Hi, customers who build small indexing tables and turning grippers keep asking us for a ready-made electric rotary drive, and today they bolt one together from loose parts. I'd like us to make that module: motor, reduction, bearings and encoder in one unit, with an output plate that turns endlessly both ways, all day. Plan on 1,000 a year. We want to sell it at about €1,400, so parts, machining and assembly should stay under €600.

It has to give 5 N m at 50 rpm and reach 100 rpm on light moves, with a 3.3 kg, 200 mm disc on the plate. The plate face must take 450 N axially and 550 N sideways. Backlash 0.2° at most, repeatability 0.1°, IP40, 0 to 50 °C. A 10 mm air hose must pass through the middle. Keep it within 215 mm long, 120 wide and 145 high, plugs included, and under 2.7 kg. No brake in this version. The fitter must be able to set the home position in steps of 10° or finer, and anything that needs re-setting with wear must be reachable with the unit closed.

Fixed interfaces: tools use four M6 on a 38 mm circle with 9 mm centring sleeves. The axis sits 52.5 mm above the base. Machines hold the unit by four M8 on an 85 mm square in front, or M6 bolts through the same holes from behind; by two M8 with 12 mm sleeves on each side, 50 apart and 12.5 behind the front; or by two M5 with 7 mm sleeves at the rear, 25 apart and 40 below the axis. Our 24 V two-phase stepper controller gives 4.2 A a phase through a nine-pin D-sub, and 5 V, 0.2 A with RS422 signals through an eight-pin M12. Homing uses the usual M8x1 inductive switch, sold separately. We have a general machine shop with sheet-metal work and gear cutting, plus outside firms for castings, mouldings, extrusions, heat treatment, coating and electronics.

The designer's answer:

**What the plate asks of the motor**

1. **Ratio 7:1.** I allow 90% efficiency and 0.3 N m of drag from seal and bearings. The motor must then give (5 + 0.3) / (7 × 0.9) = 0.84 N m at 350 rpm. I expect 0.85 N m from a 56 mm stepper with 1.2 N m holding torque, so the plate gets 5.1 N m, and 7.3 N m at low-speed peak. At 6:1 the same motor torque would give only 4.3 N m. At 100 rpm the motor runs at 700 rpm.

2. **The disc hardly matters.** Its inertia is ½ × 3.3 × 0.1² = 0.0165 kg m². At 5 N m it reaches 50 rpm in about 20 ms, so the tool's torque sizes the drive.

**A motor beside the hose**

3. **Motor behind the housing, 30 mm above the output axis.** A coaxial motor would need a special hollow shaft, which the cost aim rules out. A bought gearhead with a 1:1 belt would save the 11 mm of gears, but the length limit leaves it only 33 mm, and it adds a dear part.

4. **The hose bends under the motor.** The motor's underside lies 2 mm above the output axis, so the 12 mm bore keeps a straight way 8 mm high. Clearing a hose guide of 14 mm bore needs a 35 mm offset, which makes the unit taller and puts the upper motor screws 5 mm above the housing's top instead of level with it. I keep 30, flare the guide's rear end and cut a scallop in the motor's front cap.

**Seven to one in two stages**

5. **One stage does not fit.** With a 3 mm pitch belt, even a 10-tooth pulley needs a 70-tooth partner of 33.4 mm pitch radius, which covers the motor axis. One spur pair on 30 mm centres needs a 7.5 mm pinion. At module 0.5 its root is 6.25 mm, which leaves a rim of only 0.1 mm on a 6 mm shaft.

6. **Belt first, 16 to 28 teeth.** It pulls 0.85 / 0.00764 = 111 N at rated torque and 157 N at peak, against 300 N allowed. The small pulley has 7.4 teeth in mesh. A stock 165 mm belt, 15 wide, sets 49.2 mm centres.

7. **Steel spur gears second, 20 to 80 teeth, module 0.7, 35 mm centres.** A second belt with 14 and 56 teeth would have only 4.3 teeth in mesh. The plate's 5.1 N m takes 5.1 / 0.028 = 182 N at the teeth, plus about 11 N for the seal's and bearings' drag. Flank stress is estimated at 550 MPa for the two together. Profile shifts of +0.5 and −0.5 thicken the pinion's teeth without moving the centres. Backlash of 0.05 mm at 28 mm radius is 0.10° at the plate.

8. **Fixed countershaft, sliding motor.** Belt tension must not disturb the gear mesh. The countershaft therefore runs in two fixed 686 bearings, and the motor slides 0.9 mm each way along the belt. An eccentric cam beside the motor pushes it. Four motor screws, reached from the rear through 6 mm holes, hold the setting.

**Holding 550 N at the tool face**

9. **Two 6809 bearings, back to back.** Their centres lie 16.5 and 27.5 mm behind the tool face. The front one carries 550 × 27.5 / 11 = 1,375 N, against a rating of roughly 6 kN. A crossed-roller bearing would also do, but costs more. An M42x1 nut draws the inner rings together; a 4 mm spacer separates the outer rings.

10. **One retainer for two jobs.** It clamps the outer rings and carries the countershaft's front bearing, so it must seat squarely on the housing floor. The spacer is faced to suit each set, leaving the rings 0.01 to 0.03 mm proud.

**Finding home**

11. **A settable ring round the plate.** The encoder's 500 lines give 500 × 4 × 7 = 14,000 counts a plate turn, but its index repeats seven times. A steel pin in the ring passes the M8 switch once a turn. The ring has 30 notches, 12° apart, and the plate has two lock-screw seats 42° apart. Together they give 6° steps.

**Keeping grease in and wires still**

12. **Shield, seal and guide.** A 0.8 mm sheet separates greased gears from belt. A lip seal wipes the housing's front boss. The hose guide closes off the through bore, with 0.5 mm clearance in the turning hub.

13. **No cable crosses the joint.** Four 0.5 mm² leads run from a coil board to the D-sub; an eight-core lead joins encoder board and M12 plug. A spare turn in the motor leads lets their contacts be clicked in outside the cap; one in the encoder lead lets the encoder housing come off before the plug is pulled.

**How each piece is made at 1,000 a year**

- Housing, rear cover: milled 6061-T6, anodised. Aluminium serves the mass limit, and milling avoids casting tools at this volume. Inside corners suit an end mill.
- Output plate, reference ring: turned and milled 6061-T6, anodised.
- Bearing retainer: milled 6061-T6, with bearing seat and dowel holes cut in one set-up.
- Motor caps, encoder housing: milled 6061-T6, painted. Each cap's centring boss and bearing seat are cut together.
- Hose guide, outer spacer: turned 6061-T6.
- Both pulleys: 6061-T6 pulley bar, sawn, turned and anodised, so no tooth cutting is needed.
- Output wheel: 42CrMo4 bar at 32 HRC, turned, drilled and hobbed.
- Counter pinion: 42CrMo4, turned, hobbed, hardened and ground on its seats.
- Bearing nut, pinion flanges: turned free-cutting steel, blackened; the nut is also slotted.
- Motor shaft: turned and ground 303 stainless. Cam and lock screw: turned and milled from the same steel.
- Grease shield: laser-cut 6061-T6. Tension tab: laser-cut phosphor bronze.
- Coil and encoder boards: FR4, etched and soldered.
- Bought: wound stator, rotor pack, bearings, belt, seal, code disc, plugs, washers, retaining ring and fasteners.

**Closing the drive, and opening it again**

1. Press the dowels into the housing, plug the switch port and fit the front output bearing.
2. Build ring, pin, seal and lock screw onto the plate; press its hub through the bearing.
3. Add spacer, rear bearing, retainer and nut; then wheel, grease and shield.
4. Build the motor, with pinion, encoder and plugs.
5. Fit guide, cam, tab and motor to the cover. Hang the slack belt and slide the countershaft into it.
6. Close the cover, rocking the plate until the teeth mesh, and screw it down. The dowels stand out 11 mm and enter before the gears meet at 10.5 mm.
7. Turn the cam until the belt is taut, then tighten the motor and tab screws from outside. Re-tensioning loosens those screws and repeats this step. A belt change needs the cover off.

**Check against the brief**

- 5 N m at 50 rpm: 5.1 N m calculated; the margin is thin, to be tested.
- 100 rpm: to be tested. An estimated 0.5 N m at the motor would leave 0.5 × 6.3 − 0.3 = 2.9 N m.
- Endless turning both ways: met, as no stop or cable limits the plate. All day: not shown; the winding's heat at 4.2 A in 50 °C air and the life of gears, belt and countershaft bearings have to be worked out.
- 3.3 kg disc: met on acceleration. Without a brake, an unbalanced load can turn when power is off. The manual makes it a condition of use, unless the plate's axis stands upright, that a lock on the machine holds such a load whenever the motor has no current: after a stop, which cuts both phases, as well as in a power failure.
- 450 N axial, 550 N radial: to be tested together on the whole load path. Both loads give the front bearing an equivalent 0.56 × 1,375 + 1.6 × 450 = 1,490 N, so about (6 / 1.49)³ = 65 million turns, or 22,000 h at 50 rpm. The preload's share is still to be added.
- Backlash 0.2°: 0.10° from the gears; the total, with belt and bearings, is to be tested. Repeatability 0.1°: to be tested from one side. From both sides the gears' 0.10° alone uses it up, so the controller must always close in from the same side.
- IP40: to be tested; the cover joint has no gasket.
- 0 to 50 °C: to be tested. The encoder board may reach about 80 °C, so it needs a 125 °C line driver and a reading head that stands this heat; the model has neither part yet.
- 10 mm hose: to be tested, because it must bend under the motor.
- Size: met, 193 × 105 × 129.5 mm over the plugs, against 215 × 120 × 145 mm.
- Mass under 2.7 kg: met on paper. The nominal figure is 2.2 kg, but the pieces add up to an estimated 2.4 kg.
- Home steps of 10°: met for the switch point, 6°. If the controller then takes home from the encoder's index, home moves only in steps of 360 / 7 = 51.4°, so the manual has the fitter enter the rest as an offset in the controller. Switch reading: to be tested.
- Re-setting with the unit closed: met for the belt, missed for the bearing preload, whose nut lies behind cover, shield and wheel. Before release, either the preload must follow wear by itself or its nut must be reachable from outside; the model still has neither. The first needs a spring in the outer spacer's place that holds against the plate's 450 N. The second needs a way to read the preload while the plate also drags the motor, and a lock for the nut that outlasts re-setting, which thread locker does not. Gear backlash cannot be reset, so an endurance run must show that it stays within 0.2° as the teeth wear. The belt's 80 N a span is set by cam torque, not measured. At peak the slack span keeps only 80 − 157 / 2 = 1.5 N, so a setting 2% low lets it go slack. The cam torque must be raised until even the loosest setting, at 0 °C too, stays above 78.5 N, and shafts and bearings checked at the tightest.
- Fixed interfaces: met for hole patterns, axis height and plugs. The switch enters from below, so a base under the unit needs an opening there.
- €600: not costed; parts, machining and assembly must be added up for 1,000 a year before release. The stock belt, pulley bar, standard bearings and absence of casting tools serve it.

design.py (build123d, millimetres) builds the pieces and their assembly, and ends with product, the parts list, where each made piece names the folder of its shop programs. Its other words: bodies: what moves as one, the first standing still; joins: how the copies of a body hold; joints: a tree, each at 0 in the pose drawn; couples: gears, screws, belts and cables; cables: drawn only; order: each copy with the way it comes from, and how far; show: about six seconds of the product at work; stands: false if it is held, hung or bolted down; mounted: what a wall, door or bench holds; in_place: wound, tied or threaded where it sits; yearly: how many are made in a year; spec: the ratings, loads, sizes and flows of such a product; turn: leaves its place by turning; drives: what moves each axis; tools: tool points with their payload. Part 1 of 2:

FILE: design.py
"""Electric rotary drive, size 32: a hybrid stepper turns a hollow output plate through a toothed belt and a pair of spur gears, 7:1.

Every piece is built with its axis along Z and its front (the side toward the tool) up. In the product that
axis lies along x. Names that end in _X are stations along the drive, from the housing's front face.
"""
import math

from build123d import *


# ---------------------------------------------------------------- shop sizes
PITCH = {2.5: 0.45, 3: 0.5, 4: 0.7, 5: 0.8, 6: 1, 8: 1.25}
TAP_DRILL = {2.5: 2.05, 3: 2.5, 4: 3.3, 5: 4.2, 6: 5, 8: 6.8}
CLEAR = {2.5: 2.9, 3: 3.4, 4: 4.5, 6: 6.6}
FINE_PITCH = 1  # M8x1 of the switch port, M12x1 of the round plug, M42x1 of the bearing nut
REAM_STOCK, REAM_RUNOUT = 0.2, 0.8
EDGE, LEAD = 0.5, 0.3  # outside bevels; lead-in of small seats
SLIP, PRESS, SEAT_GRIP = 0.04, 0.03, 0.006  # on diameter: pilots, pressed hubs, bearing rings that turn under load
LIGHT_PRESS, PIN_PLAY = 0.02, 0.02  # dowels and the thin motor pinion; the free end of a dowel, and the wheel's pilot

# ---------------------------------------------------------------- housing
SIDE, DEPTH, CORNER_D, WALL = 105, 50, 135, 3
AXIS_Z = SIDE / 2
BOSS_D, BOSS_H, WELL_D, WELL_X, LIP_D = 96, 5, 80, 2, 54
MOUNT_SQUARE, MOUNT_M, MOUNT_DEPTH = 85, 8, 16
SIDE_HOLE_SPAN, SIDE_HOLE_X, SIDE_HOLE_DEPTH = 50, -12.5, 12
SLEEVE = {5: (7, 1.6), 6: (9, 2.1), 8: (12, 2.6)}
PILLAR_X, PILLAR_Y, PILLAR_R, ROOM_R = 37.5, 19, 5, 5.5  # corner pillars in the gear room
HUB_D, POCKET_SPAN, POCKET_FLOOR_X = 74, 63, -10  # bearing hub and the pockets round it
COVER_SCREW_SPAN, COVER_SCREW_DEPTH = (85, 50), 13
DOWEL_D, DOWEL_L, DOWEL_IN = 4, 20, 9  # they guide the cover before the gears meet
DOWELS = [(48, 34), (-48, -34)]
SHIELD_X, SHIELD_T, SHIELD_PLAY, SHIELD_HOLE_D = -37, 0.8, 0.5, 17  # keeps the gears' grease from the belt
SHIELD_SCREW_SPAN, SHIELD_SCREW_DEPTH, SHIELD_SEAT_W = (81, 68), 6, 7

# ---------------------------------------------------------------- rear cover
COVER_T, COVER_BEVEL, COVER_FLOOR, COVER_SKIN = 15, 10, 7.5, 3
COVER_X = -DEPTH - COVER_T
COVER_POCKET_W, COVER_POCKET_TOP, COVER_ARM_W, BAY_D, FOOT_PAD = 71, 46, 36, 30, (40, 19)
HOLLOW_BELOW, HOLLOW_BESIDE = -20, 29.5  # beyond these the floor carries nothing and is thinned
BAR_TOP, BAR_BEVEL = 59, 4
BAR_ROOT_R = 1.5  # left by the cutter beside the bar
CBORE_D, MOUNT_CBORE, COVER_SCREW_CBORE, BAR_HOLE_D = 11, 8.5, 6.4, 6
FOOT_HOLES, FOOT_M, FOOT_DEPTH = [(-12.5, -40), (12.5, -40)], 5, 9
GUIDE_D, GUIDE_BORE, GUIDE_L = 16, 14, 38  # shuts belt and gears off from the through bore
GUIDE_HEAD_D, GUIDE_HEAD_T, GUIDE_MOUTH_D, GUIDE_MOUTH_L = 18, 4, 17, 3
PINION_HOLE_D, PILOT_RECESS = 30, 2  # wide enough to unhook the motor's pinion from its belt
EARTH_AT, EARTH_DEPTH = (-47.5, 10.5), 8

# ---------------------------------------------------------------- output
FACE_X = 13
PLATE_D, RIM_T, NECK_D, NECK_END, ABUT_D = 64, 7.5, 52, 11.5, 49
BORE_D, MOUTH_D, MOUTH_DEPTH, RECESS_D, RECESS_DEPTH = 12, 13, 8.5, 19, 3.4
TOOL_CIRCLE, TOOL_M, TOOL_DEPTH, PLATE_TURN = 38, 6, 12, 83
RING_D, RING_FACE_D, RING_CONE, RING_BAND, RING_T, RING_PLAY = 86, 79, 2.3, 4.5, 9, 0.2
NOTCHES, NOTCH_CIRCLE, NOTCH_D, NOTCH_DEPTH = 30, 59, 8, 3
NOTCH_STEP = 360 / NOTCHES
LOCK_ANGLE = 25
LOCK_SEATS = (LOCK_ANGLE, LOCK_ANGLE + 3.5 * NOTCH_STEP)  # the second seat halves the ring's step
RING_TURN = PLATE_TURN + LOCK_ANGLE - 2.5 * NOTCH_STEP
SPANNER_CIRCLE, SPANNER_D, SPANNER_DEPTH = 72.5, 3, 4
# The lock screw's head seats in the plate and keys one notch of the ring; its tip stays clear of the ring.
LOCK_M, LOCK_L, LOCK_HEAD_D, LOCK_HEAD_T, LOCK_SLOT, LOCK_SLOT_DEPTH = 3, 4, 7.95, 2.8, 1, 1
LOCK_NECK_D, LOCK_NECK_L = 2.3, 0.9  # thread relief
RING_FLOOR = RIM_T + 0.05
SEAL_SEAT_D, SEAL_D, SEAL_BORE, SEAL_SQUEEZE = 78, 83.6, 76.2, 0.4
CLIP_GROOVE_D, CLIP_GROOVE_W, CLIP_D, CLIP_T = 50.6, 0.9, 57, 0.8  # spiral retaining ring for a 52 shaft
MAIN = (45, 58, 7)  # bearing 6809: bore, outside, width
SPACER_L, OUTER_SPACER_BORE = 4, 55  # between the outer rings only
BEARINGS_X = -2 * MAIN[2] - SPACER_L
# The spacer is faced to suit its bearings: the retainer, which carries the countershaft, clamps the outer rings and yet seats on the floor.
NIP = 0.02  # the outer rings stand so far proud of the floor, within 0.01
FLOOR_X = BEARINGS_X + NIP
RETAINER_D, RETAINER_T, RETAINER_CIRCLE, RETAINER_DEPTH, RETAINER_EYE_D, RETAINER_EYE_HOLE = 74, 7, 66, 8.1, 19, 10.5
# The nut draws the inner rings toward each other, which preloads the bearings back to back; the journal ends short of it.
NUT_M, NUT_L, NUT_SLOT, NUT_SLOT_DEPTH, JOURNAL_SHORT, NUT_RELIEF_D, NUT_RELIEF_L = 42, 5.5, 5, 1.5, 0.7, 40.5, 1.6
SPIGOT_D, SPIGOT_L, WHEEL_CIRCLE, WHEEL_SCREW_DEPTH, KEY_L, KEY_IN, RETAINER_KEY_IN = 21, 4, 30, 10.2, 10, 7, 5
TARGET_R, TARGET_D, TARGET_L, TARGET_IN, TARGET_ANGLE = 35.5, 4, 16, 5.5, 270 - RING_TURN  # faces the port at the home position
TRACK_W, TRACK_X = 6, -7
SWITCH_M, SWITCH_X, SWITCH_DEPTH, SWITCH_RIB = 8, -5.3, 15.5, 15

# ---------------------------------------------------------------- belt and gears
MOTOR_Y = 30
MOTOR_TEETH, COUNTER_TEETH, PINION_TEETH, OUTPUT_TEETH = 16, 28, 20, 80
RATIO = COUNTER_TEETH / MOTOR_TEETH * OUTPUT_TEETH / PINION_TEETH
# Belt 165-3GT-15. It pulls 111 N at rated torque and 157 N at peak, on 7.4 teeth of the pinion, and may pull 300 N.
BELT_PITCH, BELT_L, BELT_W, CORD, BELT_BACK = 3, 165, 15, 0.38, 1.26  # the cord line and the back lie so far above the pulley's tips
GT_HEIGHT, GT_CROWN_R, GT_FLANK_R, GT_TIP_R, GT_PLAY = 1.14, 0.85, 1.52, 0.25, 0.02  # tooth and groove of the 3GT profile
# Spur gears: 180 N at rated torque, 530 MPa on the flanks; the backlash is 0.1 degree at the plate.
MODULE, PRESSURE_ANGLE, PINION_SHIFT, BACKLASH = 0.7, 20, 0.5, 0.05


def polar(r, angle):
    return r * math.cos(math.radians(angle)), r * math.sin(math.radians(angle))


def pitch_r(teeth):
    return BELT_PITCH * teeth / math.tau


def pulley_d(teeth):
    return round(2 * (pitch_r(teeth) - CORD), 2)


def gear_d(teeth, shift):
    return round(MODULE * (teeth + 2 + 2 * shift), 2)


def belt_centres():
    """The centre distance at which the stock belt is taut."""
    step, c = pitch_r(COUNTER_TEETH) - pitch_r(MOTOR_TEETH), BELT_L / 4
    for _ in range(40):
        slant = math.asin(step / c)
        c = (BELT_L - BELT_PITCH * (MOTOR_TEETH + COUNTER_TEETH) / 2 - 2 * slant * step) / (2 * math.cos(slant))
    return c


BELT_C, GEAR_C = belt_centres(), MODULE * (PINION_TEETH + OUTPUT_TEETH) / 2
COUNTER_Y = (MOTOR_Y**2 + GEAR_C**2 - BELT_C**2) / (2 * MOTOR_Y)
COUNTER_AT = (-math.sqrt(GEAR_C**2 - COUNTER_Y**2), COUNTER_Y)
MOTOR_AT = (0, MOTOR_Y)

# ---------------------------------------------------------------- countershaft, wheel and pulleys
SMALL = (6, 13, 5)  # bearing 686: one in the retainer, one in a boss of the cover
RETAINER_X = BEARINGS_X - RETAINER_T
PINION_X, PINION_FACE, TOOTH_LEAD, STUB_D, STEP_D = RETAINER_X - 0.5, 11, 0.7, 10, 8
WHEEL_X, WHEEL_FACE, WHEEL_WEB, WHEEL_RECESS_D = PINION_X - 0.5, 10, 3, 48
PULLEY_X, PULLEY_FACE = -40.5, BELT_W + 1
COUNTER_X, COUNTER_HUB_D, COUNTER_RECESS_X, COUNTER_RECESS_D, COUNTER_BOSS_D = PINION_X - PINION_FACE, 16, 1 - DEPTH, 18.5, 17
KNURL_L = 3.5  # on the pulley's seat, next to the teeth
FLANGE_SEAT_D, FLANGE_D, FLANGE_T = 11, 18.5, 1
STAKE_D, STAKE_BORE, STAKE_T = 11.8, 9.4, 0.4  # a rim at each end of the motor's pinion is staked over its flange
SHAFT_KNURL_AT, SHAFT_KNURL_L = 9, 4  # on the seat of the motor's pinion, from the shaft's end; clear of the shoulder

# ---------------------------------------------------------------- motor
FRAME, FRONT_CAP_L, STACK_L, REAR_CAP_L, HOOD_L = 56, 13, 34, 32, 36
STACK_X = COVER_X - FRONT_CAP_L
REAR_CAP_X = STACK_X - STACK_L
HOOD_X = REAR_CAP_X - REAR_CAP_L
FRONT_BEVEL, STACK_BEVEL, REAR_CORNER_D, HOOD_CORNER_D, SHEET_STEP = 4.5, 10, 72, 73.5, 2
PILOT_D, PILOT_H = 38.1, 1.6  # pilot of NEMA 23
MOTOR_SCREW_SQUARE, MOTOR_SLOT_W, FLUTE_D = 45, 4.3, 9.2  # the screws go in from the rear, through flutes in the stack's corners
KEY_HOLE_D = 6  # a straight key reaches them through the corners of rear cap and encoder housing
SCALLOP_D, SCALLOP_ANGLE = 15, 60  # leads a hose from the through bore under the motor
TIE_AT, TIE_CBORE_D, TIE_CBORE, TIE_DEPTH = (14.5, 24), 6, 3.3, 7.5
HOOD_SCREW_AT, HOOD_SCREW_DEPTH, HOOD_SINK_D = (24, 15.5), 5.5, 6
MID = (8, 22, 7)  # bearing 608
ROTOR_D, AIR_GAP, ROTOR_TEETH, ROTOR_STACK_L, MAGNET_D, MAGNET_L = 37, 0.1, 50, 14, 35, 2
STATOR_BORE = ROTOR_D + 2 * AIR_GAP
POLES, POLE_W, POLE_TEETH, SHOE_D, SLOT_D, TOOTH_H = 8, 7, 5, 40.8, 49, 0.6
POLE_GROOVE_W, POLE_GROOVE_DEPTH, SLOT_MOUTH = 1.4, 0.7, 4.3  # a pole's five teeth are equally wide, at the rotor's pitch
COIL_R, COIL_BUILD, FORMER_T, FORMER_H = 20.4, 4, 0.5, 5.5  # a coil has 23 turns of AWG 22, and four in series make a phase
CAP_ROOM_D, CAP_BOSS_H, FRONT_ROOM, REAR_ROOM, FRONT_WEB, SHAFT_HOLE_D = 50.4, 1.5, 6, 11, 3, 19.5
WAVE_GAP, MOTOR_WAVE, COUNTER_WAVE = 0.8, (16.5, 21.4, 0.25), (10.2, 12.7, 0.15)  # wave washers: bore, outside, strip
FRONT_BEARING_X, REAR_BEARING_X = COVER_X - FRONT_WEB, REAR_CAP_X - 2
REAR_WEB, PLUG_ROOM_D, HOOD_LIP_D, HOOD_LIP_H = 3, 46, 50, 1.5
LEAD_SLOT_R, LEAD_SLOT_W, LEAD_SLOT_SPAN, LEAD_WAY = 21.3, 5, 36, 135
HOOD_ROOM, HOOD_ROOM_D, HOOD_END = HOOD_LIP_D + 0.1, 52.4, 2.5
SHAFT_X, ROTOR_X = PULLEY_X + FLANGE_T, STACK_X - (STACK_L - 2 * ROTOR_STACK_L - MAGNET_L) / 2
PINION_SEAT_D, ROTOR_SEAT_D, ROTOR_COLLAR_D, SHANK_D, DISC_SEAT_D, DISC_SEAT_L, DISC_FLAT = 6, 10, 12, 7.5, 6, 8, 0.5
DISC_X, DISC_D, DISC_T, DISC_HUB_D, DISC_HUB_L = -150, 25.4, 0.6, 12, 7
SET_SCREW_IN = 4
CENTRE_D = 1.6  # centre holes of the shaft

# ---------------------------------------------------------------- belt tensioner
# The cam bears on a corner bevel of the motor's flange and slides the motor along its belt, THROW each way from
# where a nominal belt is taut. The motor's four screws hold the setting; the tab keeps and clamps the cam.
THROW, MOTOR_WAY, CAM_ASIDE = 0.9, 45, 2
CAM_D, CAM_H, CAM_SLOT, CAM_SLOT_DEPTH = 8.4, 4.5, 1, 1.2
CAM_JOURNAL_D, CAM_DEPTH, CAM_PROUD, CAM_NECK_D, CAM_NECK_L = 6, 5, 0.05, 4, 1.6
CAM_BACK = (FRAME - FRONT_BEVEL) / math.sqrt(2) + CAM_D / 2
CAM_AT = tuple(round(sum(steps), 2) for steps in zip(MOTOR_AT, polar(-CAM_BACK, MOTOR_WAY), polar(CAM_ASIDE, MOTOR_WAY - 90)))
TAB_T, TAB_W, TAB_SCREW_AT, TAB_SCREW_DEPTH = 1.5, 6.5, (-35.5, -3), 5.3
TAB_REACH = CAM_AT[0] - TAB_SCREW_AT[0]

# ---------------------------------------------------------------- boards and plugs
BOARD_T = 1.6
COIL_BOARD_D, COIL_BOARD_BORE, PAD_HOLE, WINDING_PIN_D = 49.8, 38.2, 1.1, 0.8
COIL_BOARD_X = REAR_CAP_X - FORMER_H
WINDING_ENDS = [(23, 0), (20.9, 45), (20.9, 135), (23, 180)]  # radius, angle: A, B, /B, /A
LEAD_PADS = [(22, 84), (20.9, 73), (20.9, 107), (22, 96)]
COIL_BOARD_TURN = LEAD_WAY - 90
ENCODER_BOARD_D, ENCODER_BOARD_BORE, POST_SPAN, POST_D, POST_DEPTH, BOARD_HOLE = 48, 10, 40, 7, 5.5, 2.7
ENCODER_BOARD_X = HOOD_X - HOOD_LIP_H
CODE_R, INDEX_R = 11.2, 8  # tracks of the code disc: 500 lines at 180 an inch, and the index mark
SOCKET_Y, SOCKET_SIZE = -18, (13.5, 3.5, 4.5)  # JST ZH, 8 ways
SOCKET_PITCH, SOCKET_ROW, SOCKET_HOLE, SOCKET_TAIL = 1.5, -0.45, 0.73, 3.4
DSUB_X, DSUB_POSTS, DSUB_FLANGE, DSUB_SHELL, DSUB_BODY = -132.5, 25, (30.8, 12.5, 1), (17.8, 9.2, 6), (19, 10.4, 4.5)  # D-sub, shell size E
DSUB_WINDOW, DSUB_POST_DEPTH, DSUB_PITCH, DSUB_ROWS, DSUB_TAIL = (19.8, 11), 5.5, 2.77, 2.84, 9
M12_X, M12_D, M12_H, M12_TIP_D, M12_TIP_H, M12_HOLE, M12_TAIL = -164, 12, 19, 10.6, 2.5, 12.2, 13  # M12x1, A-coded, IEC 61076-2-101
M12_NUT_AF, M12_NUT_T, M12_WASHER_D, M12_WASHER_T = 17, 3, 18, 1

UP, DOWN = (Align.CENTER, Align.CENTER, Align.MIN), (Align.CENTER, Align.CENTER, Align.MAX)


# ================================================================ patterns and features
def circle_of(d, count, start=0):
    return [polar(d / 2, start + 360 * k / count) for k in range(count)]


def corners(w, h, y=0):
    return [(sx * w / 2, y + sy * h / 2) for sx, sy in ((1, 1), (-1, 1), (-1, -1), (1, -1))]


def pinwheel(x, y):
    return [(x, y), (-y, x), (-x, -y), (y, -x)]


MOUNT_HOLES, COVER_SCREWS = corners(MOUNT_SQUARE, MOUNT_SQUARE), corners(*COVER_SCREW_SPAN)
RETAINER_SCREWS, RETAINER_DOWELS = circle_of(RETAINER_CIRCLE, 4, 45), circle_of(RETAINER_CIRCLE, 2, 90)
WHEEL_SCREWS, KEY_AT, SHIELD_SCREWS = circle_of(WHEEL_CIRCLE, 4, 45), (WHEEL_CIRCLE / 2, 0), corners(*SHIELD_SCREW_SPAN)
FLANGE_HOLES, MOTOR_SCREWS = (corners(MOTOR_SCREW_SQUARE, MOTOR_SCREW_SQUARE, y) for y in (0, MOTOR_Y))
TIE_SCREWS, HOOD_SCREWS = pinwheel(*TIE_AT), pinwheel(*HOOD_SCREW_AT)
BOARD_POSTS = circle_of(POST_SPAN, 2)
DSUB_PINS = [((k - (n - 1) / 2) * DSUB_PITCH, row * DSUB_ROWS / 2) for n, row in ((5, 1), (4, -1)) for k in range(n)]
SOCKET_PINS = [((3.5 - k) * SOCKET_PITCH, SOCKET_ROW) for k in range(8)]
M12_PINS = [(0, 0), *circle_of(5.5, 8, 22.5)[:7]]


def from_front(z, places):
    return [Pos(x, y, z) for x, y in places]


def from_rear(z, places):
    return [Pos(x, y, z) * Rot(180, 0, 0) for x, y in places]


def bore(places, d, depth, lead=0.0):
    """Flat-bottomed holes, from each place along its -Z, with a lead-in."""
    with Locations(*places):
        Cylinder(d / 2, depth, align=DOWN, mode=Mode.SUBTRACT)
        if lead:
            Cone(d / 2, d / 2 + lead, lead, align=DOWN, mode=Mode.SUBTRACT)


def tap_drill_depth(m, depth):
    return depth + 2.5 * PITCH[m]


def tapped(places, m, depth):
    """Blind tapped holes: the thread, and the core hole that runs on under it."""
    bore(places, m, depth)
    bore(places, TAP_DRILL[m], tap_drill_depth(m, depth))


def reamed(places, d, depth):
    """Blind reamed holes, with the drilled room for the reamer's lead."""
    bore(places, d, depth, LEAD)
    bore(places, d - REAM_STOCK, depth + REAM_RUNOUT)


def turned(outside, inside=None):
    """Revolves a section. Both lists are (diameter, z) from front to rear."""
    inside = inside or [(0, outside[0][1]), (0, outside[-1][1])]
    with BuildSketch(Plane.XZ) as section:
        Polygon(*[(d / 2, z) for d, z in [*outside, *inside[::-1]]][::-1], align=None)
    revolve(section.sketch, Axis.Z)


def rod(d, length, lead=LEAD, z=0):
    return [(d - 2 * lead, z), (d, z - lead), (d, z - length + lead), (d - 2 * lead, z - length)]


def hole(d, length, lead=LEAD, z=0):
    return [(d + 2 * lead, z), (d, z - lead), (d, z - length + lead), (d + 2 * lead, z - length)]


def sharp(sketch):
    """The outside and the inside corners of a sketch that is being built."""
    out, into = [], []
    for v in sketch.vertices():
        around = [Vector(v) + Vector(*polar(0.05, a + 1)) for a in range(0, 360, 15)]
        share = sum(any(f.is_inside(p) for f in sketch.faces()) for p in around)
        (out if share < 11 else into if share > 13 else []).append(v)
    return out, into


def rounded(sketch):
    """The sketch with every corner rounded for the end mill."""
    with BuildSketch(mode=Mode.PRIVATE) as s:
        add(sketch)
        fillet(sum(sharp(s), []), ROOM_R)
    return s.sketch


def tooth_gaps(teeth, shift):
    """The gaps of a spur gear, which takes half of the backlash; the first lies on +X."""
    angle, r = math.radians(PRESSURE_ANGLE), MODULE * teeth / 2
    base, root, top = r * math.cos(angle), r - MODULE * (1.25 - shift), gear_d(teeth, shift) / 2 + 0.1
    gap, foot = MODULE * (math.pi / 2 - 2 * shift * math.tan(angle)) + BACKLASH / 2, max(base, root)

    def side(radius, way):
        roll = math.acos(min(base / radius, 1))
        return polar(radius, way * math.degrees(gap / (2 * r) + math.tan(roll) - roll - math.tan(angle) + angle))

    with BuildSketch(mode=Mode.PRIVATE) as one:
        with BuildLine():
            for way in (1, -1):
                Spline(*[side(foot + (top - foot) * share**2, way) for share in (0, 0.25, 0.5, 0.75, 1)])
            Polyline(*[side(radius, 1) for radius in sorted({foot, root}, reverse=True)], *[side(radius, -1) for radius in sorted({foot, root})])
            Polyline(side(top, 1), (top + 1, 0), side(top, -1))
        make_face()
    with BuildSketch(mode=Mode.PRIVATE) as every:
        with PolarLocations(0, teeth):
            add(one.sketch)
    return every.sketch


def gt_tooth(play=0.0):
    """A 3GT tooth that points along -X from the belt's land at x = 0: a crown and two flanks, each an arc."""
    sunk = GT_HEIGHT - GT_CROWN_R
    aside = math.sqrt((GT_FLANK_R - GT_CROWN_R)**2 - sunk**2)
    scale = (GT_FLANK_R + play) / (GT_FLANK_R - GT_CROWN_R)
    x, y = -sunk * scale, aside * (scale - 1)  # where crown and flank meet
    half = GT_FLANK_R + play - aside
    with BuildSketch(mode=Mode.PRIVATE) as s:
        with BuildLine():
            ThreePointArc((x, y), (-GT_HEIGHT - play, 0), (x, -y))
            for way in (1, -1):
                RadiusArc((x, way * y), (0, way * half), way * (GT_FLANK_R + play))
            Polyline((0, half), (CORD, half), (CORD, -half), (0, -half))
        make_face()
    return s.sketch


def pulley_section(teeth):
    """The section of 3GT pulley bar; the first groove lies on +X."""
    r = pulley_d(teeth) / 2
    with BuildSketch(mode=Mode.PRIVATE) as s:
        Circle(r)
        with PolarLocations(r, teeth):
            add(gt_tooth(GT_PLAY), mode=Mode.SUBTRACT)
        fillet([v for v in s.vertices() if Vector(v).length > r - 0.01], GT_TIP_R)
    return s.sketch


def cut(sketch, z, depth):
    """Cuts a sketch from the level z, forward (+) or back (-)."""
    extrude(Pos(0, 0, z) * sketch, amount=abs(depth), dir=(0, 0, math.copysign(1, depth)), mode=Mode.SUBTRACT)


def square_in_circle(side, d):
    with BuildSketch(mode=Mode.PRIVATE) as s:
        Rectangle(side, side)
        Circle(d / 2, mode=Mode.INTERSECT)
    return s.sketch


def bevelled_square(side, bevel):
    with BuildSketch(mode=Mode.PRIVATE) as s:
        Rectangle(side, side)
        chamfer(s.vertices(), bevel)
    return s.sketch


# ================================================================ housing and cover
def gear_room():
    """The room for gears and belt: a cross between the four corner pillars."""
    with BuildSketch(mode=Mode.PRIVATE) as s:
        Rectangle(SIDE - 2 * WALL, 2 * PILLAR_Y)
        Rectangle(2 * PILLAR_X, SIDE - 2 * WALL)
        fillet(sharp(s)[1], PILLAR_R)
        fillet(sharp(s)[0], ROOM_R)
    return s.sketch


def hub_pockets():
    """Lightening pockets between the bearing hub and the wall."""
    with BuildSketch(mode=Mode.PRIVATE) as s:
        Rectangle(POCKET_SPAN, SIDE - 2 * WALL)
        Rectangle(SIDE - 2 * WALL, 2 * PILLAR_Y)
        Circle(HUB_D / 2, mode=Mode.SUBTRACT)
        Rectangle(SWITCH_RIB, SIDE / 2, align=(Align.CENTER, Align.MAX), mode=Mode.SUBTRACT)
        fillet(sharp(s)[0], ROOM_R)
    return s.sketch


def shield_ears(width):
    """Four tongues that reach from the gear room into the pillars."""
    with BuildSketch(mode=Mode.PRIVATE) as s:
        with Locations(*[(x - math.copysign(width / 2, x), y) for x, y in SHIELD_SCREWS]):
            SlotCenterToCenter(width, width)
    return s.sketch


def target_track():
    with BuildSketch(mode=Mode.PRIVATE) as s:
        Circle(TARGET_R + TRACK_W / 2)
        Circle(TARGET_R - TRACK_W / 2, mode=Mode.SUBTRACT)
    return s.sketch


SWITCH_PORT = Pos(0, -SIDE / 2, SWITCH_X) * Rot(90, 0, 0)


def make_housing():
    side_holes = [Pos(way * SIDE / 2, y, SIDE_HOLE_X) * Rot(0, way * 90, 0) for way in (1, -1) for y in (SIDE_HOLE_SPAN / 2, -SIDE_HOLE_SPAN / 2)]
    with BuildPart() as p:
        extrude(square_in_circle(SIDE, CORNER_D), amount=-DEPTH)
        chamfer(p.edges().group_by(Axis.Z)[-1], EDGE)
        Cylinder(BOSS_D / 2, BOSS_H, align=UP)
        chamfer(p.edges().group_by(Axis.Z)[-1], EDGE)
        bore([Pos(0, 0, BOSS_H)], WELL_D, BOSS_H - WELL_X)
        bore([Pos(0, 0, WELL_X)], LIP_D, WELL_X)
        cut(gear_room(), FLOOR_X, -DEPTH - FLOOR_X)
        cut(hub_pockets(), FLOOR_X, POCKET_FLOOR_X - FLOOR_X)
        bore(from_rear(FLOOR_X, [(0, 0)]), MAIN[1], -FLOOR_X, EDGE)
        bore(from_front(0, MOUNT_HOLES), TAP_DRILL[MOUNT_M], DEPTH)
        bore(from_front(0, MOUNT_HOLES), MOUNT_M, MOUNT_DEPTH)
        bore(side_holes, *SLEEVE[MOUNT_M], LEAD)
        tapped(side_holes, MOUNT_M, SIDE_HOLE_DEPTH)
        tapped(from_rear(-DEPTH, COVER_SCREWS), 6, COVER_SCREW_DEPTH)
        reamed(from_rear(-DEPTH, DOWELS), DOWEL_D - LIGHT_PRESS, DOWEL_IN)
        tapped(from_rear(FLOOR_X, RETAINER_SCREWS), 4, RETAINER_DEPTH)
        reamed(from_rear(FLOOR_X, RETAINER_DOWELS), DOWEL_D - LIGHT_PRESS, RETAINER_KEY_IN)
        cut(shield_ears(SHIELD_SEAT_W), SHIELD_X, -DEPTH - SHIELD_X)
        tapped(from_rear(SHIELD_X, SHIELD_SCREWS), 3, SHIELD_SCREW_DEPTH)
        cut(target_track(), WELL_X, TRACK_X - WELL_X)
        bore([SWITCH_PORT], SWITCH_M, SWITCH_DEPTH)
        bore([SWITCH_PORT], SWITCH_M - FINE_PITCH, SWITCH_DEPTH + 2.5 * FINE_PITCH)
    return p.part


def cover_outline():
    with BuildSketch(mode=Mode.PRIVATE) as s:
        add(bevelled_square(SIDE, COVER_BEVEL))
        Rectangle(FRAME, BAR_TOP, align=(Align.CENTER, Align.MIN))
        chamfer(s.vertices().group_by(Axis.Y)[-1], BAR_BEVEL)
        fillet(sharp(s)[1], BAR_ROOT_R)
    return s.sketch


def cover_room():
    """The hollow of the cover, clear of its screws and of the pad for the foot holes."""
    with BuildSketch(mode=Mode.PRIVATE) as s:
        with Locations((0, WALL - SIDE / 2)):
            Rectangle(COVER_POCKET_W, COVER_POCKET_TOP + SIDE / 2 - WALL, align=(Align.CENTER, Align.MIN))
        Rectangle(SIDE / 2 - WALL, COVER_ARM_W, align=(Align.MIN, Align.CENTER))
        with Locations((0, -SIDE / 2)):
            Rectangle(*FOOT_PAD, align=(Align.CENTER, Align.MIN), mode=Mode.SUBTRACT)
    return s.sketch


def cover_pocket():
    """The room for the belt, with a bay for the counter pulley."""
    with BuildSketch(mode=Mode.PRIVATE) as s:
        add(cover_room())
        with Locations(Pos(*COUNTER_AT) * Rot(0, 0, MOTOR_WAY) * Pos(BAY_D / 4, 0)):
            SlotCenterToCenter(BAY_D / 2, BAY_D)
    return rounded(s.sketch)


def cover_hollows():
    with BuildSketch(mode=Mode.PRIVATE) as s:
        with Locations((0, HOLLOW_BELOW)):
            Rectangle(SIDE, SIDE, align=(Align.CENTER, Align.MAX))
        with Locations((HOLLOW_BESIDE, 0)):
            Rectangle(SIDE, COVER_ARM_W, align=(Align.MIN, Align.CENTER))
        add(cover_room(), mode=Mode.INTERSECT)
    return rounded(s.sketch)


def pilot_seat():
    with BuildSketch(mode=Mode.PRIVATE) as s:
        with Locations(MOTOR_AT):
            SlotCenterToCenter(2 * THROW, PILOT_D + SLIP, rotation=MOTOR_WAY)
    return s.sketch


def make_rear_cover():
    floor = COVER_FLOOR - COVER_T
    with BuildPart() as p:
        extrude(cover_outline(), amount=-COVER_T)
        cut(pilot_seat(), -COVER_T, PILOT_RECESS)
        chamfer(p.edges().group_by(Axis.Z)[0], LEAD)
        cut(cover_pocket(), 0, floor)
        cut(cover_hollows(), floor, COVER_SKIN - COVER_FLOOR)
        with Locations(COUNTER_AT):
            Cylinder(COUNTER_BOSS_D / 2, -floor, align=DOWN)
        bore(from_front(0, [COUNTER_AT]), SMALL[1], SMALL[2] + WAVE_GAP, LEAD)
        bore([Pos(0, 0, floor)], GUIDE_D + EDGE, COVER_FLOOR)
        bore(from_rear(-COVER_T, [(0, 0)]), GUIDE_HEAD_D, GUIDE_HEAD_T, LEAD)
        bore(from_front(0, [MOTOR_AT]), PINION_HOLE_D, COVER_T)
        bore(from_front(0, MOTOR_SCREWS), BAR_HOLE_D, -floor)
        bore(from_front(floor, MOTOR_SCREWS), 4, COVER_FLOOR)
        bore(from_front(0, MOUNT_HOLES + COVER_SCREWS), CLEAR[6], COVER_T)
        bore(from_rear(-COVER_T, MOUNT_HOLES), CBORE_D, MOUNT_CBORE)
        bore(from_rear(-COVER_T, COVER_SCREWS), CBORE_D, COVER_SCREW_CBORE)
        bore(from_rear(-COVER_T, FOOT_HOLES), *SLEEVE[FOOT_M], LEAD)
        tapped(from_rear(-COVER_T, FOOT_HOLES), FOOT_M, FOOT_DEPTH)
        tapped(from_rear(-COVER_T, [EARTH_AT]), 4, EARTH_DEPTH)
        reamed(from_front(0, DOWELS), DOWEL_D + PIN_PLAY, DOWEL_L - DOWEL_IN + 1)
        bore(from_rear(-COVER_T, [CAM_AT]), CAM_JOURNAL_D, CAM_DEPTH, LEAD)
        tapped(from_rear(-COVER_T, [TAB_SCREW_AT]), 3, TAB_SCREW_DEPTH)
    return p.part


GUIDE = ([*rod(GUIDE_D, GUIDE_L)[:2], (GUIDE_D, GUIDE_HEAD_T - GUIDE_L), (GUIDE_HEAD_D - SLIP, GUIDE_HEAD_T - GUIDE_L), (GUIDE_HEAD_D - SLIP, -GUIDE_L)],
         [*hole(GUIDE_BORE, GUIDE_L)[:2], (GUIDE_BORE, GUIDE_MOUTH_L - GUIDE_L), (GUIDE_MOUTH_D, -GUIDE_L)])


def make_hose_guide():
    """Its front end runs inside the plate's hub with 0.5 all round; its rear end is a bell mouth."""
    with BuildPart() as p:
        turned(*GUIDE)
    return p.part


def make_grease_shield():
    with BuildPart() as p:
        with BuildSketch():
            add(gear_room())
            offset(amount=-SHIELD_PLAY)
            add(shield_ears(SHIELD_SEAT_W - SHIELD_PLAY))
        extrude(amount=-SHIELD_T)
        bore(from_front(0, [(0, 0), COUNTER_AT]), SHIELD_HOLE_D, SHIELD_T)
        bore(from_front(0, SHIELD_SCREWS), CLEAR[3], SHIELD_T)
    return p.part


# ================================================================ output
JOURNAL_END, HUB_END = FACE_X - BEARINGS_X - JOURNAL_SHORT, FACE_X - WHEEL_X
JOURNAL_D, GUIDE_ROOM_D = MAIN[0] + SEAT_GRIP, GUIDE_D + 1
PLATE_OUTSIDE = [
    (PLATE_D - 2 * LEAD, 0), (PLATE_D, -LEAD), (PLATE_D, -RIM_T), (NECK_D, -RIM_T), (NECK_D, -NECK_END + LEAD), (NECK_D - 2 * LEAD, -NECK_END),
    (ABUT_D, -NECK_END), (ABUT_D, -FACE_X), (JOURNAL_D, -FACE_X), (JOURNAL_D, -JOURNAL_END + EDGE), (JOURNAL_D - 2 * EDGE, -JOURNAL_END),
    (NUT_M, -JOURNAL_END), (NUT_M, -HUB_END + EDGE), (NUT_M - 2 * EDGE, -HUB_END),
    (SPIGOT_D - PIN_PLAY, -HUB_END), (SPIGOT_D - PIN_PLAY, -HUB_END - SPIGOT_L + EDGE), (SPIGOT_D - PIN_PLAY - 2 * EDGE, -HUB_END - SPIGOT_L)]
PLATE_INSIDE = [
    (RECESS_D + 2 * LEAD, 0), (RECESS_D, -LEAD), (RECESS_D, -RECESS_DEPTH), (MOUTH_D + 2 * LEAD, -RECESS_DEPTH), (MOUTH_D, -RECESS_DEPTH - LEAD),
    (MOUTH_D, -MOUTH_DEPTH), (BORE_D, -MOUTH_DEPTH - EDGE), (BORE_D, -HUB_END + GUIDE_ROOM_D - BORE_D), (GUIDE_ROOM_D, -HUB_END),
    (GUIDE_ROOM_D, -HUB_END - SPIGOT_L + LEAD), (GUIDE_ROOM_D + 2 * LEAD, -HUB_END - SPIGOT_L)]
TOOL_HOLES, LOCK_HOLES = circle_of(TOOL_CIRCLE, 4), [polar(NOTCH_CIRCLE / 2, a) for a in LOCK_SEATS]


def make_output_plate():
    with BuildPart() as p:
        turned(PLATE_OUTSIDE, PLATE_INSIDE)
        for z, d, width in ((-RING_T, CLIP_GROOVE_D, CLIP_GROOVE_W), (-JOURNAL_END, NUT_RELIEF_D, NUT_RELIEF_L)):
            with BuildSketch(Plane.XY.offset(z)):
                Circle(NECK_D / 2 + 1)
                Circle(d / 2, mode=Mode.SUBTRACT)
            extrude(amount=-width, mode=Mode.SUBTRACT)
        bore(from_front(0, TOOL_HOLES), *SLEEVE[TOOL_M], LEAD)
        tapped(from_front(0, TOOL_HOLES), TOOL_M, TOOL_DEPTH)
        bore(from_front(0, LOCK_HOLES), NOTCH_D, NOTCH_DEPTH)
        bore(from_front(0, LOCK_HOLES), LOCK_M, RIM_T)
        tapped(from_rear(-HUB_END, WHEEL_SCREWS), 4, WHEEL_SCREW_DEPTH)
        reamed(from_rear(-HUB_END, [KEY_AT]), DOWEL_D - LIGHT_PRESS, KEY_IN)
    return p.part


RING_OUTSIDE = [(RING_FACE_D, 0), (RING_D, -RING_CONE), (RING_D, -RING_BAND + LEAD), (RING_D - 2 * LEAD, -RING_BAND), (SEAL_SEAT_D, -RING_BAND),
                (SEAL_SEAT_D, -RING_T + LEAD), (SEAL_SEAT_D - 2 * LEAD, -RING_T)]
RING_INSIDE = [(PLATE_D + 2 * RING_PLAY, 0), (PLATE_D + 2 * RING_PLAY, -RING_FLOOR), (NECK_D + 2 * SLIP + 2 * LEAD, -RING_FLOOR),
               (NECK_D + 2 * SLIP, -RING_FLOOR - LEAD), (NECK_D + 2 * SLIP, -RING_T)]
SPANNER_HOLES, TARGET_AT = circle_of(SPANNER_CIRCLE, 2), polar(TARGET_R, TARGET_ANGLE)


def make_reference_ring():
    with BuildPart() as p:
        turned(RING_OUTSIDE, RING_INSIDE)
        with PolarLocations(NOTCH_CIRCLE / 2, NOTCHES, NOTCH_STEP / 2):
            Cylinder(NOTCH_D / 2, NOTCH_DEPTH, align=DOWN, mode=Mode.SUBTRACT)
        bore(from_front(0, SPANNER_HOLES), SPANNER_D, SPANNER_DEPTH)
        reamed(from_rear(-RING_T, [TARGET_AT]), TARGET_D - LIGHT_PRESS, TARGET_IN)
    return p.part


LOCK_OUTSIDE = [(LOCK_HEAD_D - 2 * LEAD, LOCK_HEAD_T), (LOCK_HEAD_D, LOCK_HEAD_T - LEAD), (LOCK_HEAD_D, 0), (LOCK_NECK_D, 0), (LOCK_NECK_D, -LOCK_NECK_L),
                (LOCK_M, -LOCK_NECK_L), (LOCK_M, -LOCK_L + LEAD), (LOCK_M - 2 * LEAD, -LOCK_L)]


def make_lock_screw():
    with BuildPart() as p:
        turned(LOCK_OUTSIDE)
        with Locations((0, 0, LOCK_HEAD_T)):
            Box(2 * LOCK_HEAD_D, LOCK_SLOT, LOCK_SLOT_DEPTH, align=DOWN, mode=Mode.SUBTRACT)
    return p.part


OUTER_SPACER = rod(MAIN[1] - 0.1, SPACER_L), hole(OUTER_SPACER_BORE - 1, SPACER_L, 0.2)


def make_outer_spacer():
    with BuildPart() as p:
        turned(*OUTER_SPACER)
    return p.part


def retainer_outline():
    """A ring with an eye for the countershaft's front bearing."""
    with BuildSketch(mode=Mode.PRIVATE) as s:
        Circle(RETAINER_D / 2 + ROOM_R)
        with Locations(COUNTER_AT):
            Circle(RETAINER_EYE_D / 2 + ROOM_R)
        offset(amount=-ROOM_R)
    return s.sketch


def retainer_bore():
    with BuildSketch(mode=Mode.PRIVATE) as s:
        Circle(OUTER_SPACER_BORE / 2 - ROOM_R)
        with Locations(COUNTER_AT):
            Circle(RETAINER_EYE_D / 2 + ROOM_R, mode=Mode.SUBTRACT)
        offset(amount=ROOM_R)
    return s.sketch


def make_bearing_retainer():
    with BuildPart() as p:
        extrude(retainer_outline(), amount=-RETAINER_T)
        cut(retainer_bore(), 0, -RETAINER_T)
        bore(from_front(0, RETAINER_SCREWS), CLEAR[4], RETAINER_T)
        bore(from_front(0, RETAINER_DOWELS), DOWEL_D + PIN_PLAY, RETAINER_T, LEAD)
        bore(from_rear(-RETAINER_T, [COUNTER_AT]), SMALL[1], SMALL[2], EDGE)
        bore(from_front(0, [COUNTER_AT]), RETAINER_EYE_HOLE, RETAINER_T)
    return p.part


NUT = rod(ABUT_D, NUT_L), hole(NUT_M, NUT_L, 0.2)


def make_bearing_nut():
    """M42x1, with four slots in its rear face for a tubular key."""
    with BuildPart() as p:
        turned(*NUT)
        with Locations((0, 0, -NUT_L)), PolarLocations(0, 2, angular_range=180):
            Box(2 * ABUT_D, NUT_SLOT, NUT_SLOT_DEPTH, align=UP, mode=Mode.SUBTRACT)
    return p.part


# ================================================================ gears, pulleys and tensioner
WHEEL = (rod(gear_d(OUTPUT_TEETH, -PINION_SHIFT), WHEEL_FACE, EDGE),
         [(SPIGOT_D + 2 * LEAD, 0), (SPIGOT_D, -LEAD), (SPIGOT_D, -WHEEL_WEB), (WHEEL_RECESS_D, -WHEEL_WEB), (WHEEL_RECESS_D, -WHEEL_FACE)])


def make_output_wheel():
    with BuildPart() as p:
        turned(*WHEEL)
        cut(tooth_gaps(OUTPUT_TEETH, -PINION_SHIFT), 0, -WHEEL_FACE)
        bore(from_front(0, WHEEL_SCREWS), CLEAR[4], WHEEL_WEB)
        bore(from_front(0, [KEY_AT]), DOWEL_D + PIN_PLAY, WHEEL_WEB, LEAD)
    return p.part


# the countershaft, from the front of its teeth: the two journals begin at PINION_FRONT and PINION_REAR
PINION_FRONT, STUB_END, PINION_REAR = RETAINER_X - PINION_X, COUNTER_RECESS_X - PINION_X, -DEPTH - PINION_X
PINION_JOURNAL_D, PINION_TIP_D = SMALL[0] + SEAT_GRIP, gear_d(PINION_TEETH, PINION_SHIFT)
PINION_OUTSIDE = [
    *rod(PINION_JOURNAL_D, SMALL[2], z=PINION_FRONT + SMALL[2])[:2], (PINION_JOURNAL_D, PINION_FRONT), (STEP_D, PINION_FRONT), (STEP_D, 0),
    (PINION_TIP_D - 2 * TOOTH_LEAD, 0), (PINION_TIP_D, -TOOTH_LEAD), (PINION_TIP_D, -PINION_FACE), (STUB_D + PRESS, -PINION_FACE),
    (STUB_D + PRESS, STUB_END + LEAD), (STUB_D + PRESS - 2 * LEAD, STUB_END), (STEP_D, STUB_END), (STEP_D, PINION_REAR),
    (PINION_JOURNAL_D, PINION_REAR), *rod(PINION_JOURNAL_D, SMALL[2], z=PINION_REAR)[2:]]


def make_counter_pinion():
    """Teeth and both journals are one piece; the teeth are bevelled at the end that slides into mesh."""
    with BuildPart() as p:
        turned(PINION_OUTSIDE)
        cut(tooth_gaps(PINION_TEETH, PINION_SHIFT), 0, -PINION_FACE)
    return p.part


COUNTER_HUB_L, COUNTER_BORE_L = COUNTER_X - PULLEY_X, COUNTER_X - COUNTER_RECESS_X
COUNTER_L = COUNTER_HUB_L + PULLEY_FACE
COUNTER_PULLEY = ([*rod(COUNTER_HUB_D, COUNTER_HUB_L)[:2], (COUNTER_HUB_D, -COUNTER_HUB_L), *rod(pulley_d(COUNTER_TEETH) + 0.2, PULLEY_FACE, EDGE, -COUNTER_HUB_L)],
                  [*hole(STUB_D, COUNTER_BORE_L)[:2], (STUB_D, -COUNTER_BORE_L), (COUNTER_RECESS_D, -COUNTER_BORE_L), *hole(COUNTER_RECESS_D, COUNTER_L)[2:]])


def make_counter_pulley():
    """Its hub stops on the pinion's teeth and runs in the shield; its recess takes the cover's bearing boss."""
    with BuildPart() as p:
        turned(*COUNTER_PULLEY)
        extrude(pulley_section(COUNTER_TEETH), amount=-COUNTER_L, mode=Mode.INTERSECT)
    return p.part


MOTOR_PINION_L = PULLEY_FACE + 2 * FLANGE_T
FLANGE = [(FLANGE_D, 0), (FLANGE_D, -FLANGE_T + 0.4), (FLANGE_D - 3, -FLANGE_T)], [(FLANGE_SEAT_D, 0), (FLANGE_SEAT_D, -FLANGE_T)]


def motor_pinion_section(rim):
    """Outside and inside of the motor's pinion. Both ends are alike; rim is the outline of the front one, down to the flange's seat."""
    outside = [*rim, (FLANGE_SEAT_D + PRESS, -FLANGE_T), (pulley_d(MOTOR_TEETH) + 0.2, -FLANGE_T)]
    inside = [(STAKE_BORE, rim[0][1]), (STAKE_BORE, 0), *hole(PINION_SEAT_D, MOTOR_PINION_L, 0.2)[:2]]
    return [[*half, *[(d, -MOTOR_PINION_L - z) for d, z in half[::-1]]] for half in (outside, inside)]


def make_motor_pinion(rim=((STAKE_D, STAKE_T), (STAKE_D, 0), (FLANGE_SEAT_D + PRESS, 0))):
    """Drawn with its rims staked over the flanges."""
    with BuildPart() as p:
        turned(*motor_pinion_section(rim))
        extrude(pulley_section(MOTOR_TEETH), amount=2 * MOTOR_PINION_L, both=True, mode=Mode.INTERSECT)
    return p.part


def make_pinion_flange():
    with BuildPart() as p:
        turned(*FLANGE)
    return p.part


def make_belt():
    """The counter pulley at the origin, the motor's pinion on +X."""
    big, little = pitch_r(COUNTER_TEETH), pitch_r(MOTOR_TEETH)
    meet = math.acos((big - little) / BELT_C)
    span, wrap = BELT_C * math.sin(meet), big * (math.tau - 2 * meet)

    def along(s):
        """A point of the cord line and the way out from it, s from the far side of the large wheel."""
        s = (s + BELT_L / 2) % BELT_L - BELT_L / 2
        way, run = (-1 if s > 0 else 1), abs(s) - wrap / 2
        angle = math.pi - abs(s) / big if run < 0 else meet - max(run - span, 0) / little
        share = min(max(run / span, 0), 1)
        x, y = polar(big + (little - big) * share, math.degrees(angle))
        return Pos(x + BELT_C * share, way * y) * Rot(0, 0, way * math.degrees(angle))

    def loop(lift):
        with BuildSketch(mode=Mode.PRIVATE) as s:
            a, b = Vector(polar(big + lift, math.degrees(meet))), Vector(BELT_C, 0) + Vector(polar(little + lift, math.degrees(meet)))
            with BuildLine():
                ThreePointArc(a, (-big - lift, 0), (a.X, -a.Y))
                ThreePointArc(b, (BELT_C + little + lift, 0), (b.X, -b.Y))
                Line(a, b)
                Line((a.X, -a.Y), (b.X, -b.Y))
            make_face()
        return s.sketch

    with BuildPart() as p:
        with BuildSketch():
            add(loop(BELT_BACK - CORD))
            add(loop(-CORD), mode=Mode.SUBTRACT)
            with Locations(*[along(s) * Pos(-CORD, 0) for s in range(0, BELT_L, BELT_PITCH)]):
                add(gt_tooth())
        extrude(amount=-BELT_W)
    return p.part


CAM_NECK_Z = -CAM_DEPTH - CAM_PROUD
CAM_HEAD_Z = CAM_NECK_Z - CAM_NECK_L
CAM_SHANK = [*rod(CAM_JOURNAL_D - SLIP, CAM_DEPTH)[:2], (CAM_JOURNAL_D - SLIP, CAM_NECK_Z), (CAM_NECK_D, CAM_NECK_Z), (CAM_NECK_D, CAM_HEAD_Z)]

def cam_head():
    with BuildSketch(mode=Mode.PRIVATE) as s:
        with Locations((0, THROW)):
            Circle(CAM_D / 2)
    return s.sketch


def make_tension_cam():
    """A journal, a neck for the tab, and an eccentric head with a screwdriver slot."""
    with BuildPart() as p:
        turned(CAM_SHANK)
        extrude(Pos(0, 0, CAM_HEAD_Z) * cam_head(), amount=-CAM_H)
        chamfer(p.edges().group_by(Axis.Z)[0], LEAD)
        with Locations((0, 0, CAM_HEAD_Z - CAM_H)):
            Box(CAM_SLOT, 2 * CAM_D, CAM_SLOT_DEPTH, align=UP, mode=Mode.SUBTRACT)
    return p.part


def make_tension_tab():
    """A strap round its screw; the notch in its toe lies round the cam's neck."""
    with BuildPart() as p:
        with BuildSketch():
            with Locations((TAB_REACH / 2, 0)):
                SlotCenterToCenter(TAB_REACH, TAB_W)
            with Locations((TAB_REACH, CAM_AT[1] - TAB_SCREW_AT[1])):
                Circle(CAM_NECK_D / 2 + 0.2, mode=Mode.SUBTRACT)
            Circle(CLEAR[3] / 2, mode=Mode.SUBTRACT)
        extrude(amount=-TAB_T)
    return p.part


# ================================================================ motor
def shaft_z(x):
    return x - SHAFT_X


SHAFT_L = SHAFT_X - DISC_X + DISC_SEAT_L
# diameter and rear end of each length, from the pinion to the code disc
SHAFT_STEPS = [(PINION_SEAT_D + LIGHT_PRESS, -MOTOR_PINION_L), (SHANK_D, shaft_z(FRONT_BEARING_X + 1)), (MID[0] + SEAT_GRIP, shaft_z(FRONT_BEARING_X - MID[2])),
               (ROTOR_COLLAR_D, shaft_z(ROTOR_X)), (ROTOR_SEAT_D + PRESS, shaft_z(REAR_BEARING_X)), (MID[0] + SEAT_GRIP, shaft_z(REAR_BEARING_X - MID[2] - 1)),
               (SHANK_D, shaft_z(DISC_X)), (DISC_SEAT_D - 0.02, -SHAFT_L)]


def stepped(steps, lead=0.2):
    """The outline of a stepped shaft, with a lead-in on every step."""
    points, z, before = [], 0, 0
    for k, (d, end) in enumerate(steps):
        after = steps[k + 1][0] if k + 1 < len(steps) else 0
        points += [*[(d - 2 * lead, z)] * (d - before > 1), (d, z - lead)] if d > before else [(d, z)]
        points += [(d, end + lead), *[(d - 2 * lead, end)] * (d - after > 1)] if d > after else [(d, end)]
        z, before = end, d
    return points


def make_motor_shaft():
    with BuildPart() as p:
        turned(stepped(SHAFT_STEPS))
        with Locations((0, 0, 0), Pos(0, 0, -SHAFT_L) * Rot(180, 0, 0)):
            Cone(0, CENTRE_D / 2, CENTRE_D / 2 / math.tan(math.radians(30)), align=DOWN, mode=Mode.SUBTRACT)
        with Locations((0, DISC_SEAT_D / 2 - DISC_FLAT, -SHAFT_L)):
            Box(DISC_SEAT_D, 1, DISC_SEAT_L - 1, align=(Align.CENTER, Align.MIN, Align.MIN), mode=Mode.SUBTRACT)
    return p.part


CAP_BOSS_D = STATOR_BORE - SLIP


def winding_room():
    with BuildSketch(mode=Mode.PRIVATE) as s:
        Circle(CAP_ROOM_D / 2)
        Circle(CAP_BOSS_D / 2, mode=Mode.SUBTRACT)
    return s.sketch


def flange_slots():
    with BuildSketch(mode=Mode.PRIVATE) as s:
        with Locations(*FLANGE_HOLES):
            SlotCenterToCenter(2 * THROW, MOTOR_SLOT_W, rotation=MOTOR_WAY)
    return s.sketch


SCALLOP_AT, SCALLOP_DEPTH = (0, -MOTOR_Y), SCALLOP_D / 2 / math.tan(math.radians(SCALLOP_ANGLE / 2))


def make_motor_front_cap():
    with BuildPart() as p:
        extrude(bevelled_square(FRAME, FRONT_BEVEL), amount=-FRONT_CAP_L)
        turned(rod(PILOT_D, 2 * PILOT_H, z=PILOT_H))
        cut(winding_room(), -FRONT_CAP_L, FRONT_ROOM)
        turned(rod(CAP_BOSS_D, FRONT_CAP_L + CAP_BOSS_H))
        bore(from_rear(-FRONT_CAP_L - CAP_BOSS_H, [(0, 0)]), MID[1], FRONT_CAP_L + CAP_BOSS_H - FRONT_WEB, EDGE)
        bore([Pos(0, 0, PILOT_H)], SHAFT_HOLE_D, FRONT_CAP_L)
        cut(flange_slots(), 0, -FRONT_CAP_L)
        with Locations(SCALLOP_AT):
            Cone(0, SCALLOP_D / 2, SCALLOP_DEPTH, align=DOWN, mode=Mode.SUBTRACT)
        bore(from_front(0, TIE_SCREWS), CLEAR[3], FRONT_CAP_L)
        bore(from_front(0, TIE_SCREWS), TIE_CBORE_D, TIE_CBORE)
    return p.part


def plug_room():
    """The room behind the rear cap's web, with two posts for the encoder board."""
    with BuildSketch(mode=Mode.PRIVATE) as s:
        Circle(PLUG_ROOM_D / 2)
        with Locations(*BOARD_POSTS):
            Circle(POST_D / 2, mode=Mode.SUBTRACT)
        fillet(sharp(s)[0], ROOM_R)
    return s.sketch


def lead_slot():
    with BuildSketch(mode=Mode.PRIVATE) as s:
        SlotArc(CenterArc((0, 0), LEAD_SLOT_R, LEAD_WAY - LEAD_SLOT_SPAN / 2, LEAD_SLOT_SPAN, mode=Mode.PRIVATE), LEAD_SLOT_W)
    return s.sketch


REAR_SEAT_DEPTH = CAP_BOSS_H + REAR_CAP_X - REAR_BEARING_X + MID[2] + WAVE_GAP
DSUB_Z, M12_Z = DSUB_X - REAR_CAP_X, M12_X - HOOD_X


def on_top(z, x=0):
    """A place on the motor's top face, with its Z pointing up and its Y to the rear."""
    return Pos(x, FRAME / 2, z) * Rot(-90, 0, 0)


def dsub_window():
    with BuildSketch(Plane(on_top(DSUB_Z)), mode=Mode.PRIVATE) as s:
        RectangleRounded(*DSUB_WINDOW, 2.7)
    return s.sketch


def make_motor_rear_cap():
    with BuildPart() as p:
        extrude(square_in_circle(FRAME, REAR_CORNER_D), amount=-REAR_CAP_L)
        turned(rod(HOOD_LIP_D, 2 * HOOD_LIP_H, z=HOOD_LIP_H - REAR_CAP_L))
        cut(winding_room(), 0, -REAR_ROOM)
        turned(rod(CAP_BOSS_D, REAR_ROOM + CAP_BOSS_H + 1, z=CAP_BOSS_H))
        bore([Pos(0, 0, CAP_BOSS_H)], MID[1], REAR_SEAT_DEPTH, EDGE)
        bore([Pos()], SHAFT_HOLE_D, REAR_CAP_L)
        cut(plug_room(), -REAR_ROOM - REAR_WEB, -REAR_CAP_L)
        cut(lead_slot(), -REAR_ROOM, -REAR_WEB - EDGE)
        tapped(from_front(0, TIE_SCREWS), 3, TIE_DEPTH)
        bore(from_front(0, FLANGE_HOLES), KEY_HOLE_D, REAR_CAP_L)
        tapped(from_rear(-REAR_CAP_L, HOOD_SCREWS), 2.5, HOOD_SCREW_DEPTH)
        tapped(from_rear(-REAR_CAP_L - HOOD_LIP_H, BOARD_POSTS), 2.5, POST_DEPTH)
        extrude(dsub_window(), amount=DSUB_TAIL, dir=(0, -1, 0), mode=Mode.SUBTRACT)
        tapped([on_top(DSUB_Z, x) for x in (DSUB_POSTS / 2, -DSUB_POSTS / 2)], 3, DSUB_POST_DEPTH)
    return p.part


def hood_room():
    with BuildSketch(mode=Mode.PRIVATE) as s:
        add(square_in_circle(HOOD_ROOM, HOOD_ROOM_D))
        fillet(s.vertices(), 6)
    return s.sketch


def make_encoder_housing():
    with BuildPart() as p:
        extrude(square_in_circle(FRAME, HOOD_CORNER_D), amount=-HOOD_L)
        chamfer(p.edges().group_by(Axis.Z)[0], EDGE)
        cut(hood_room(), 0, HOOD_END - HOOD_L)
        bore(from_rear(-HOOD_L, HOOD_SCREWS), CLEAR[2.5], HOOD_L, (HOOD_SINK_D - CLEAR[2.5]) / 2)
        bore(from_front(0, FLANGE_HOLES), KEY_HOLE_D, HOOD_L)
        bore([on_top(M12_Z)], M12_HOLE, FRAME / 4)
    return p.part


def make_coil_board():
    with BuildPart() as p:
        Cylinder(COIL_BOARD_D / 2, BOARD_T, align=UP)
        bore([Pos(0, 0, BOARD_T)], COIL_BOARD_BORE, BOARD_T)
        bore(from_front(BOARD_T, [polar(*pad) for pad in WINDING_ENDS + LEAD_PADS]), PAD_HOLE, BOARD_T)
    return p.part


def make_encoder_board():
    with BuildPart() as p:
        Cylinder(ENCODER_BOARD_D / 2, BOARD_T, align=UP)
        bore([Pos(0, 0, BOARD_T)], ENCODER_BOARD_BORE, BOARD_T)
        bore(from_front(BOARD_T, BOARD_POSTS), BOARD_HOLE, BOARD_T)
        bore(from_front(BOARD_T, [(x, SOCKET_Y + y) for x, y in SOCKET_PINS]), SOCKET_HOLE, BOARD_T)
    return p.part
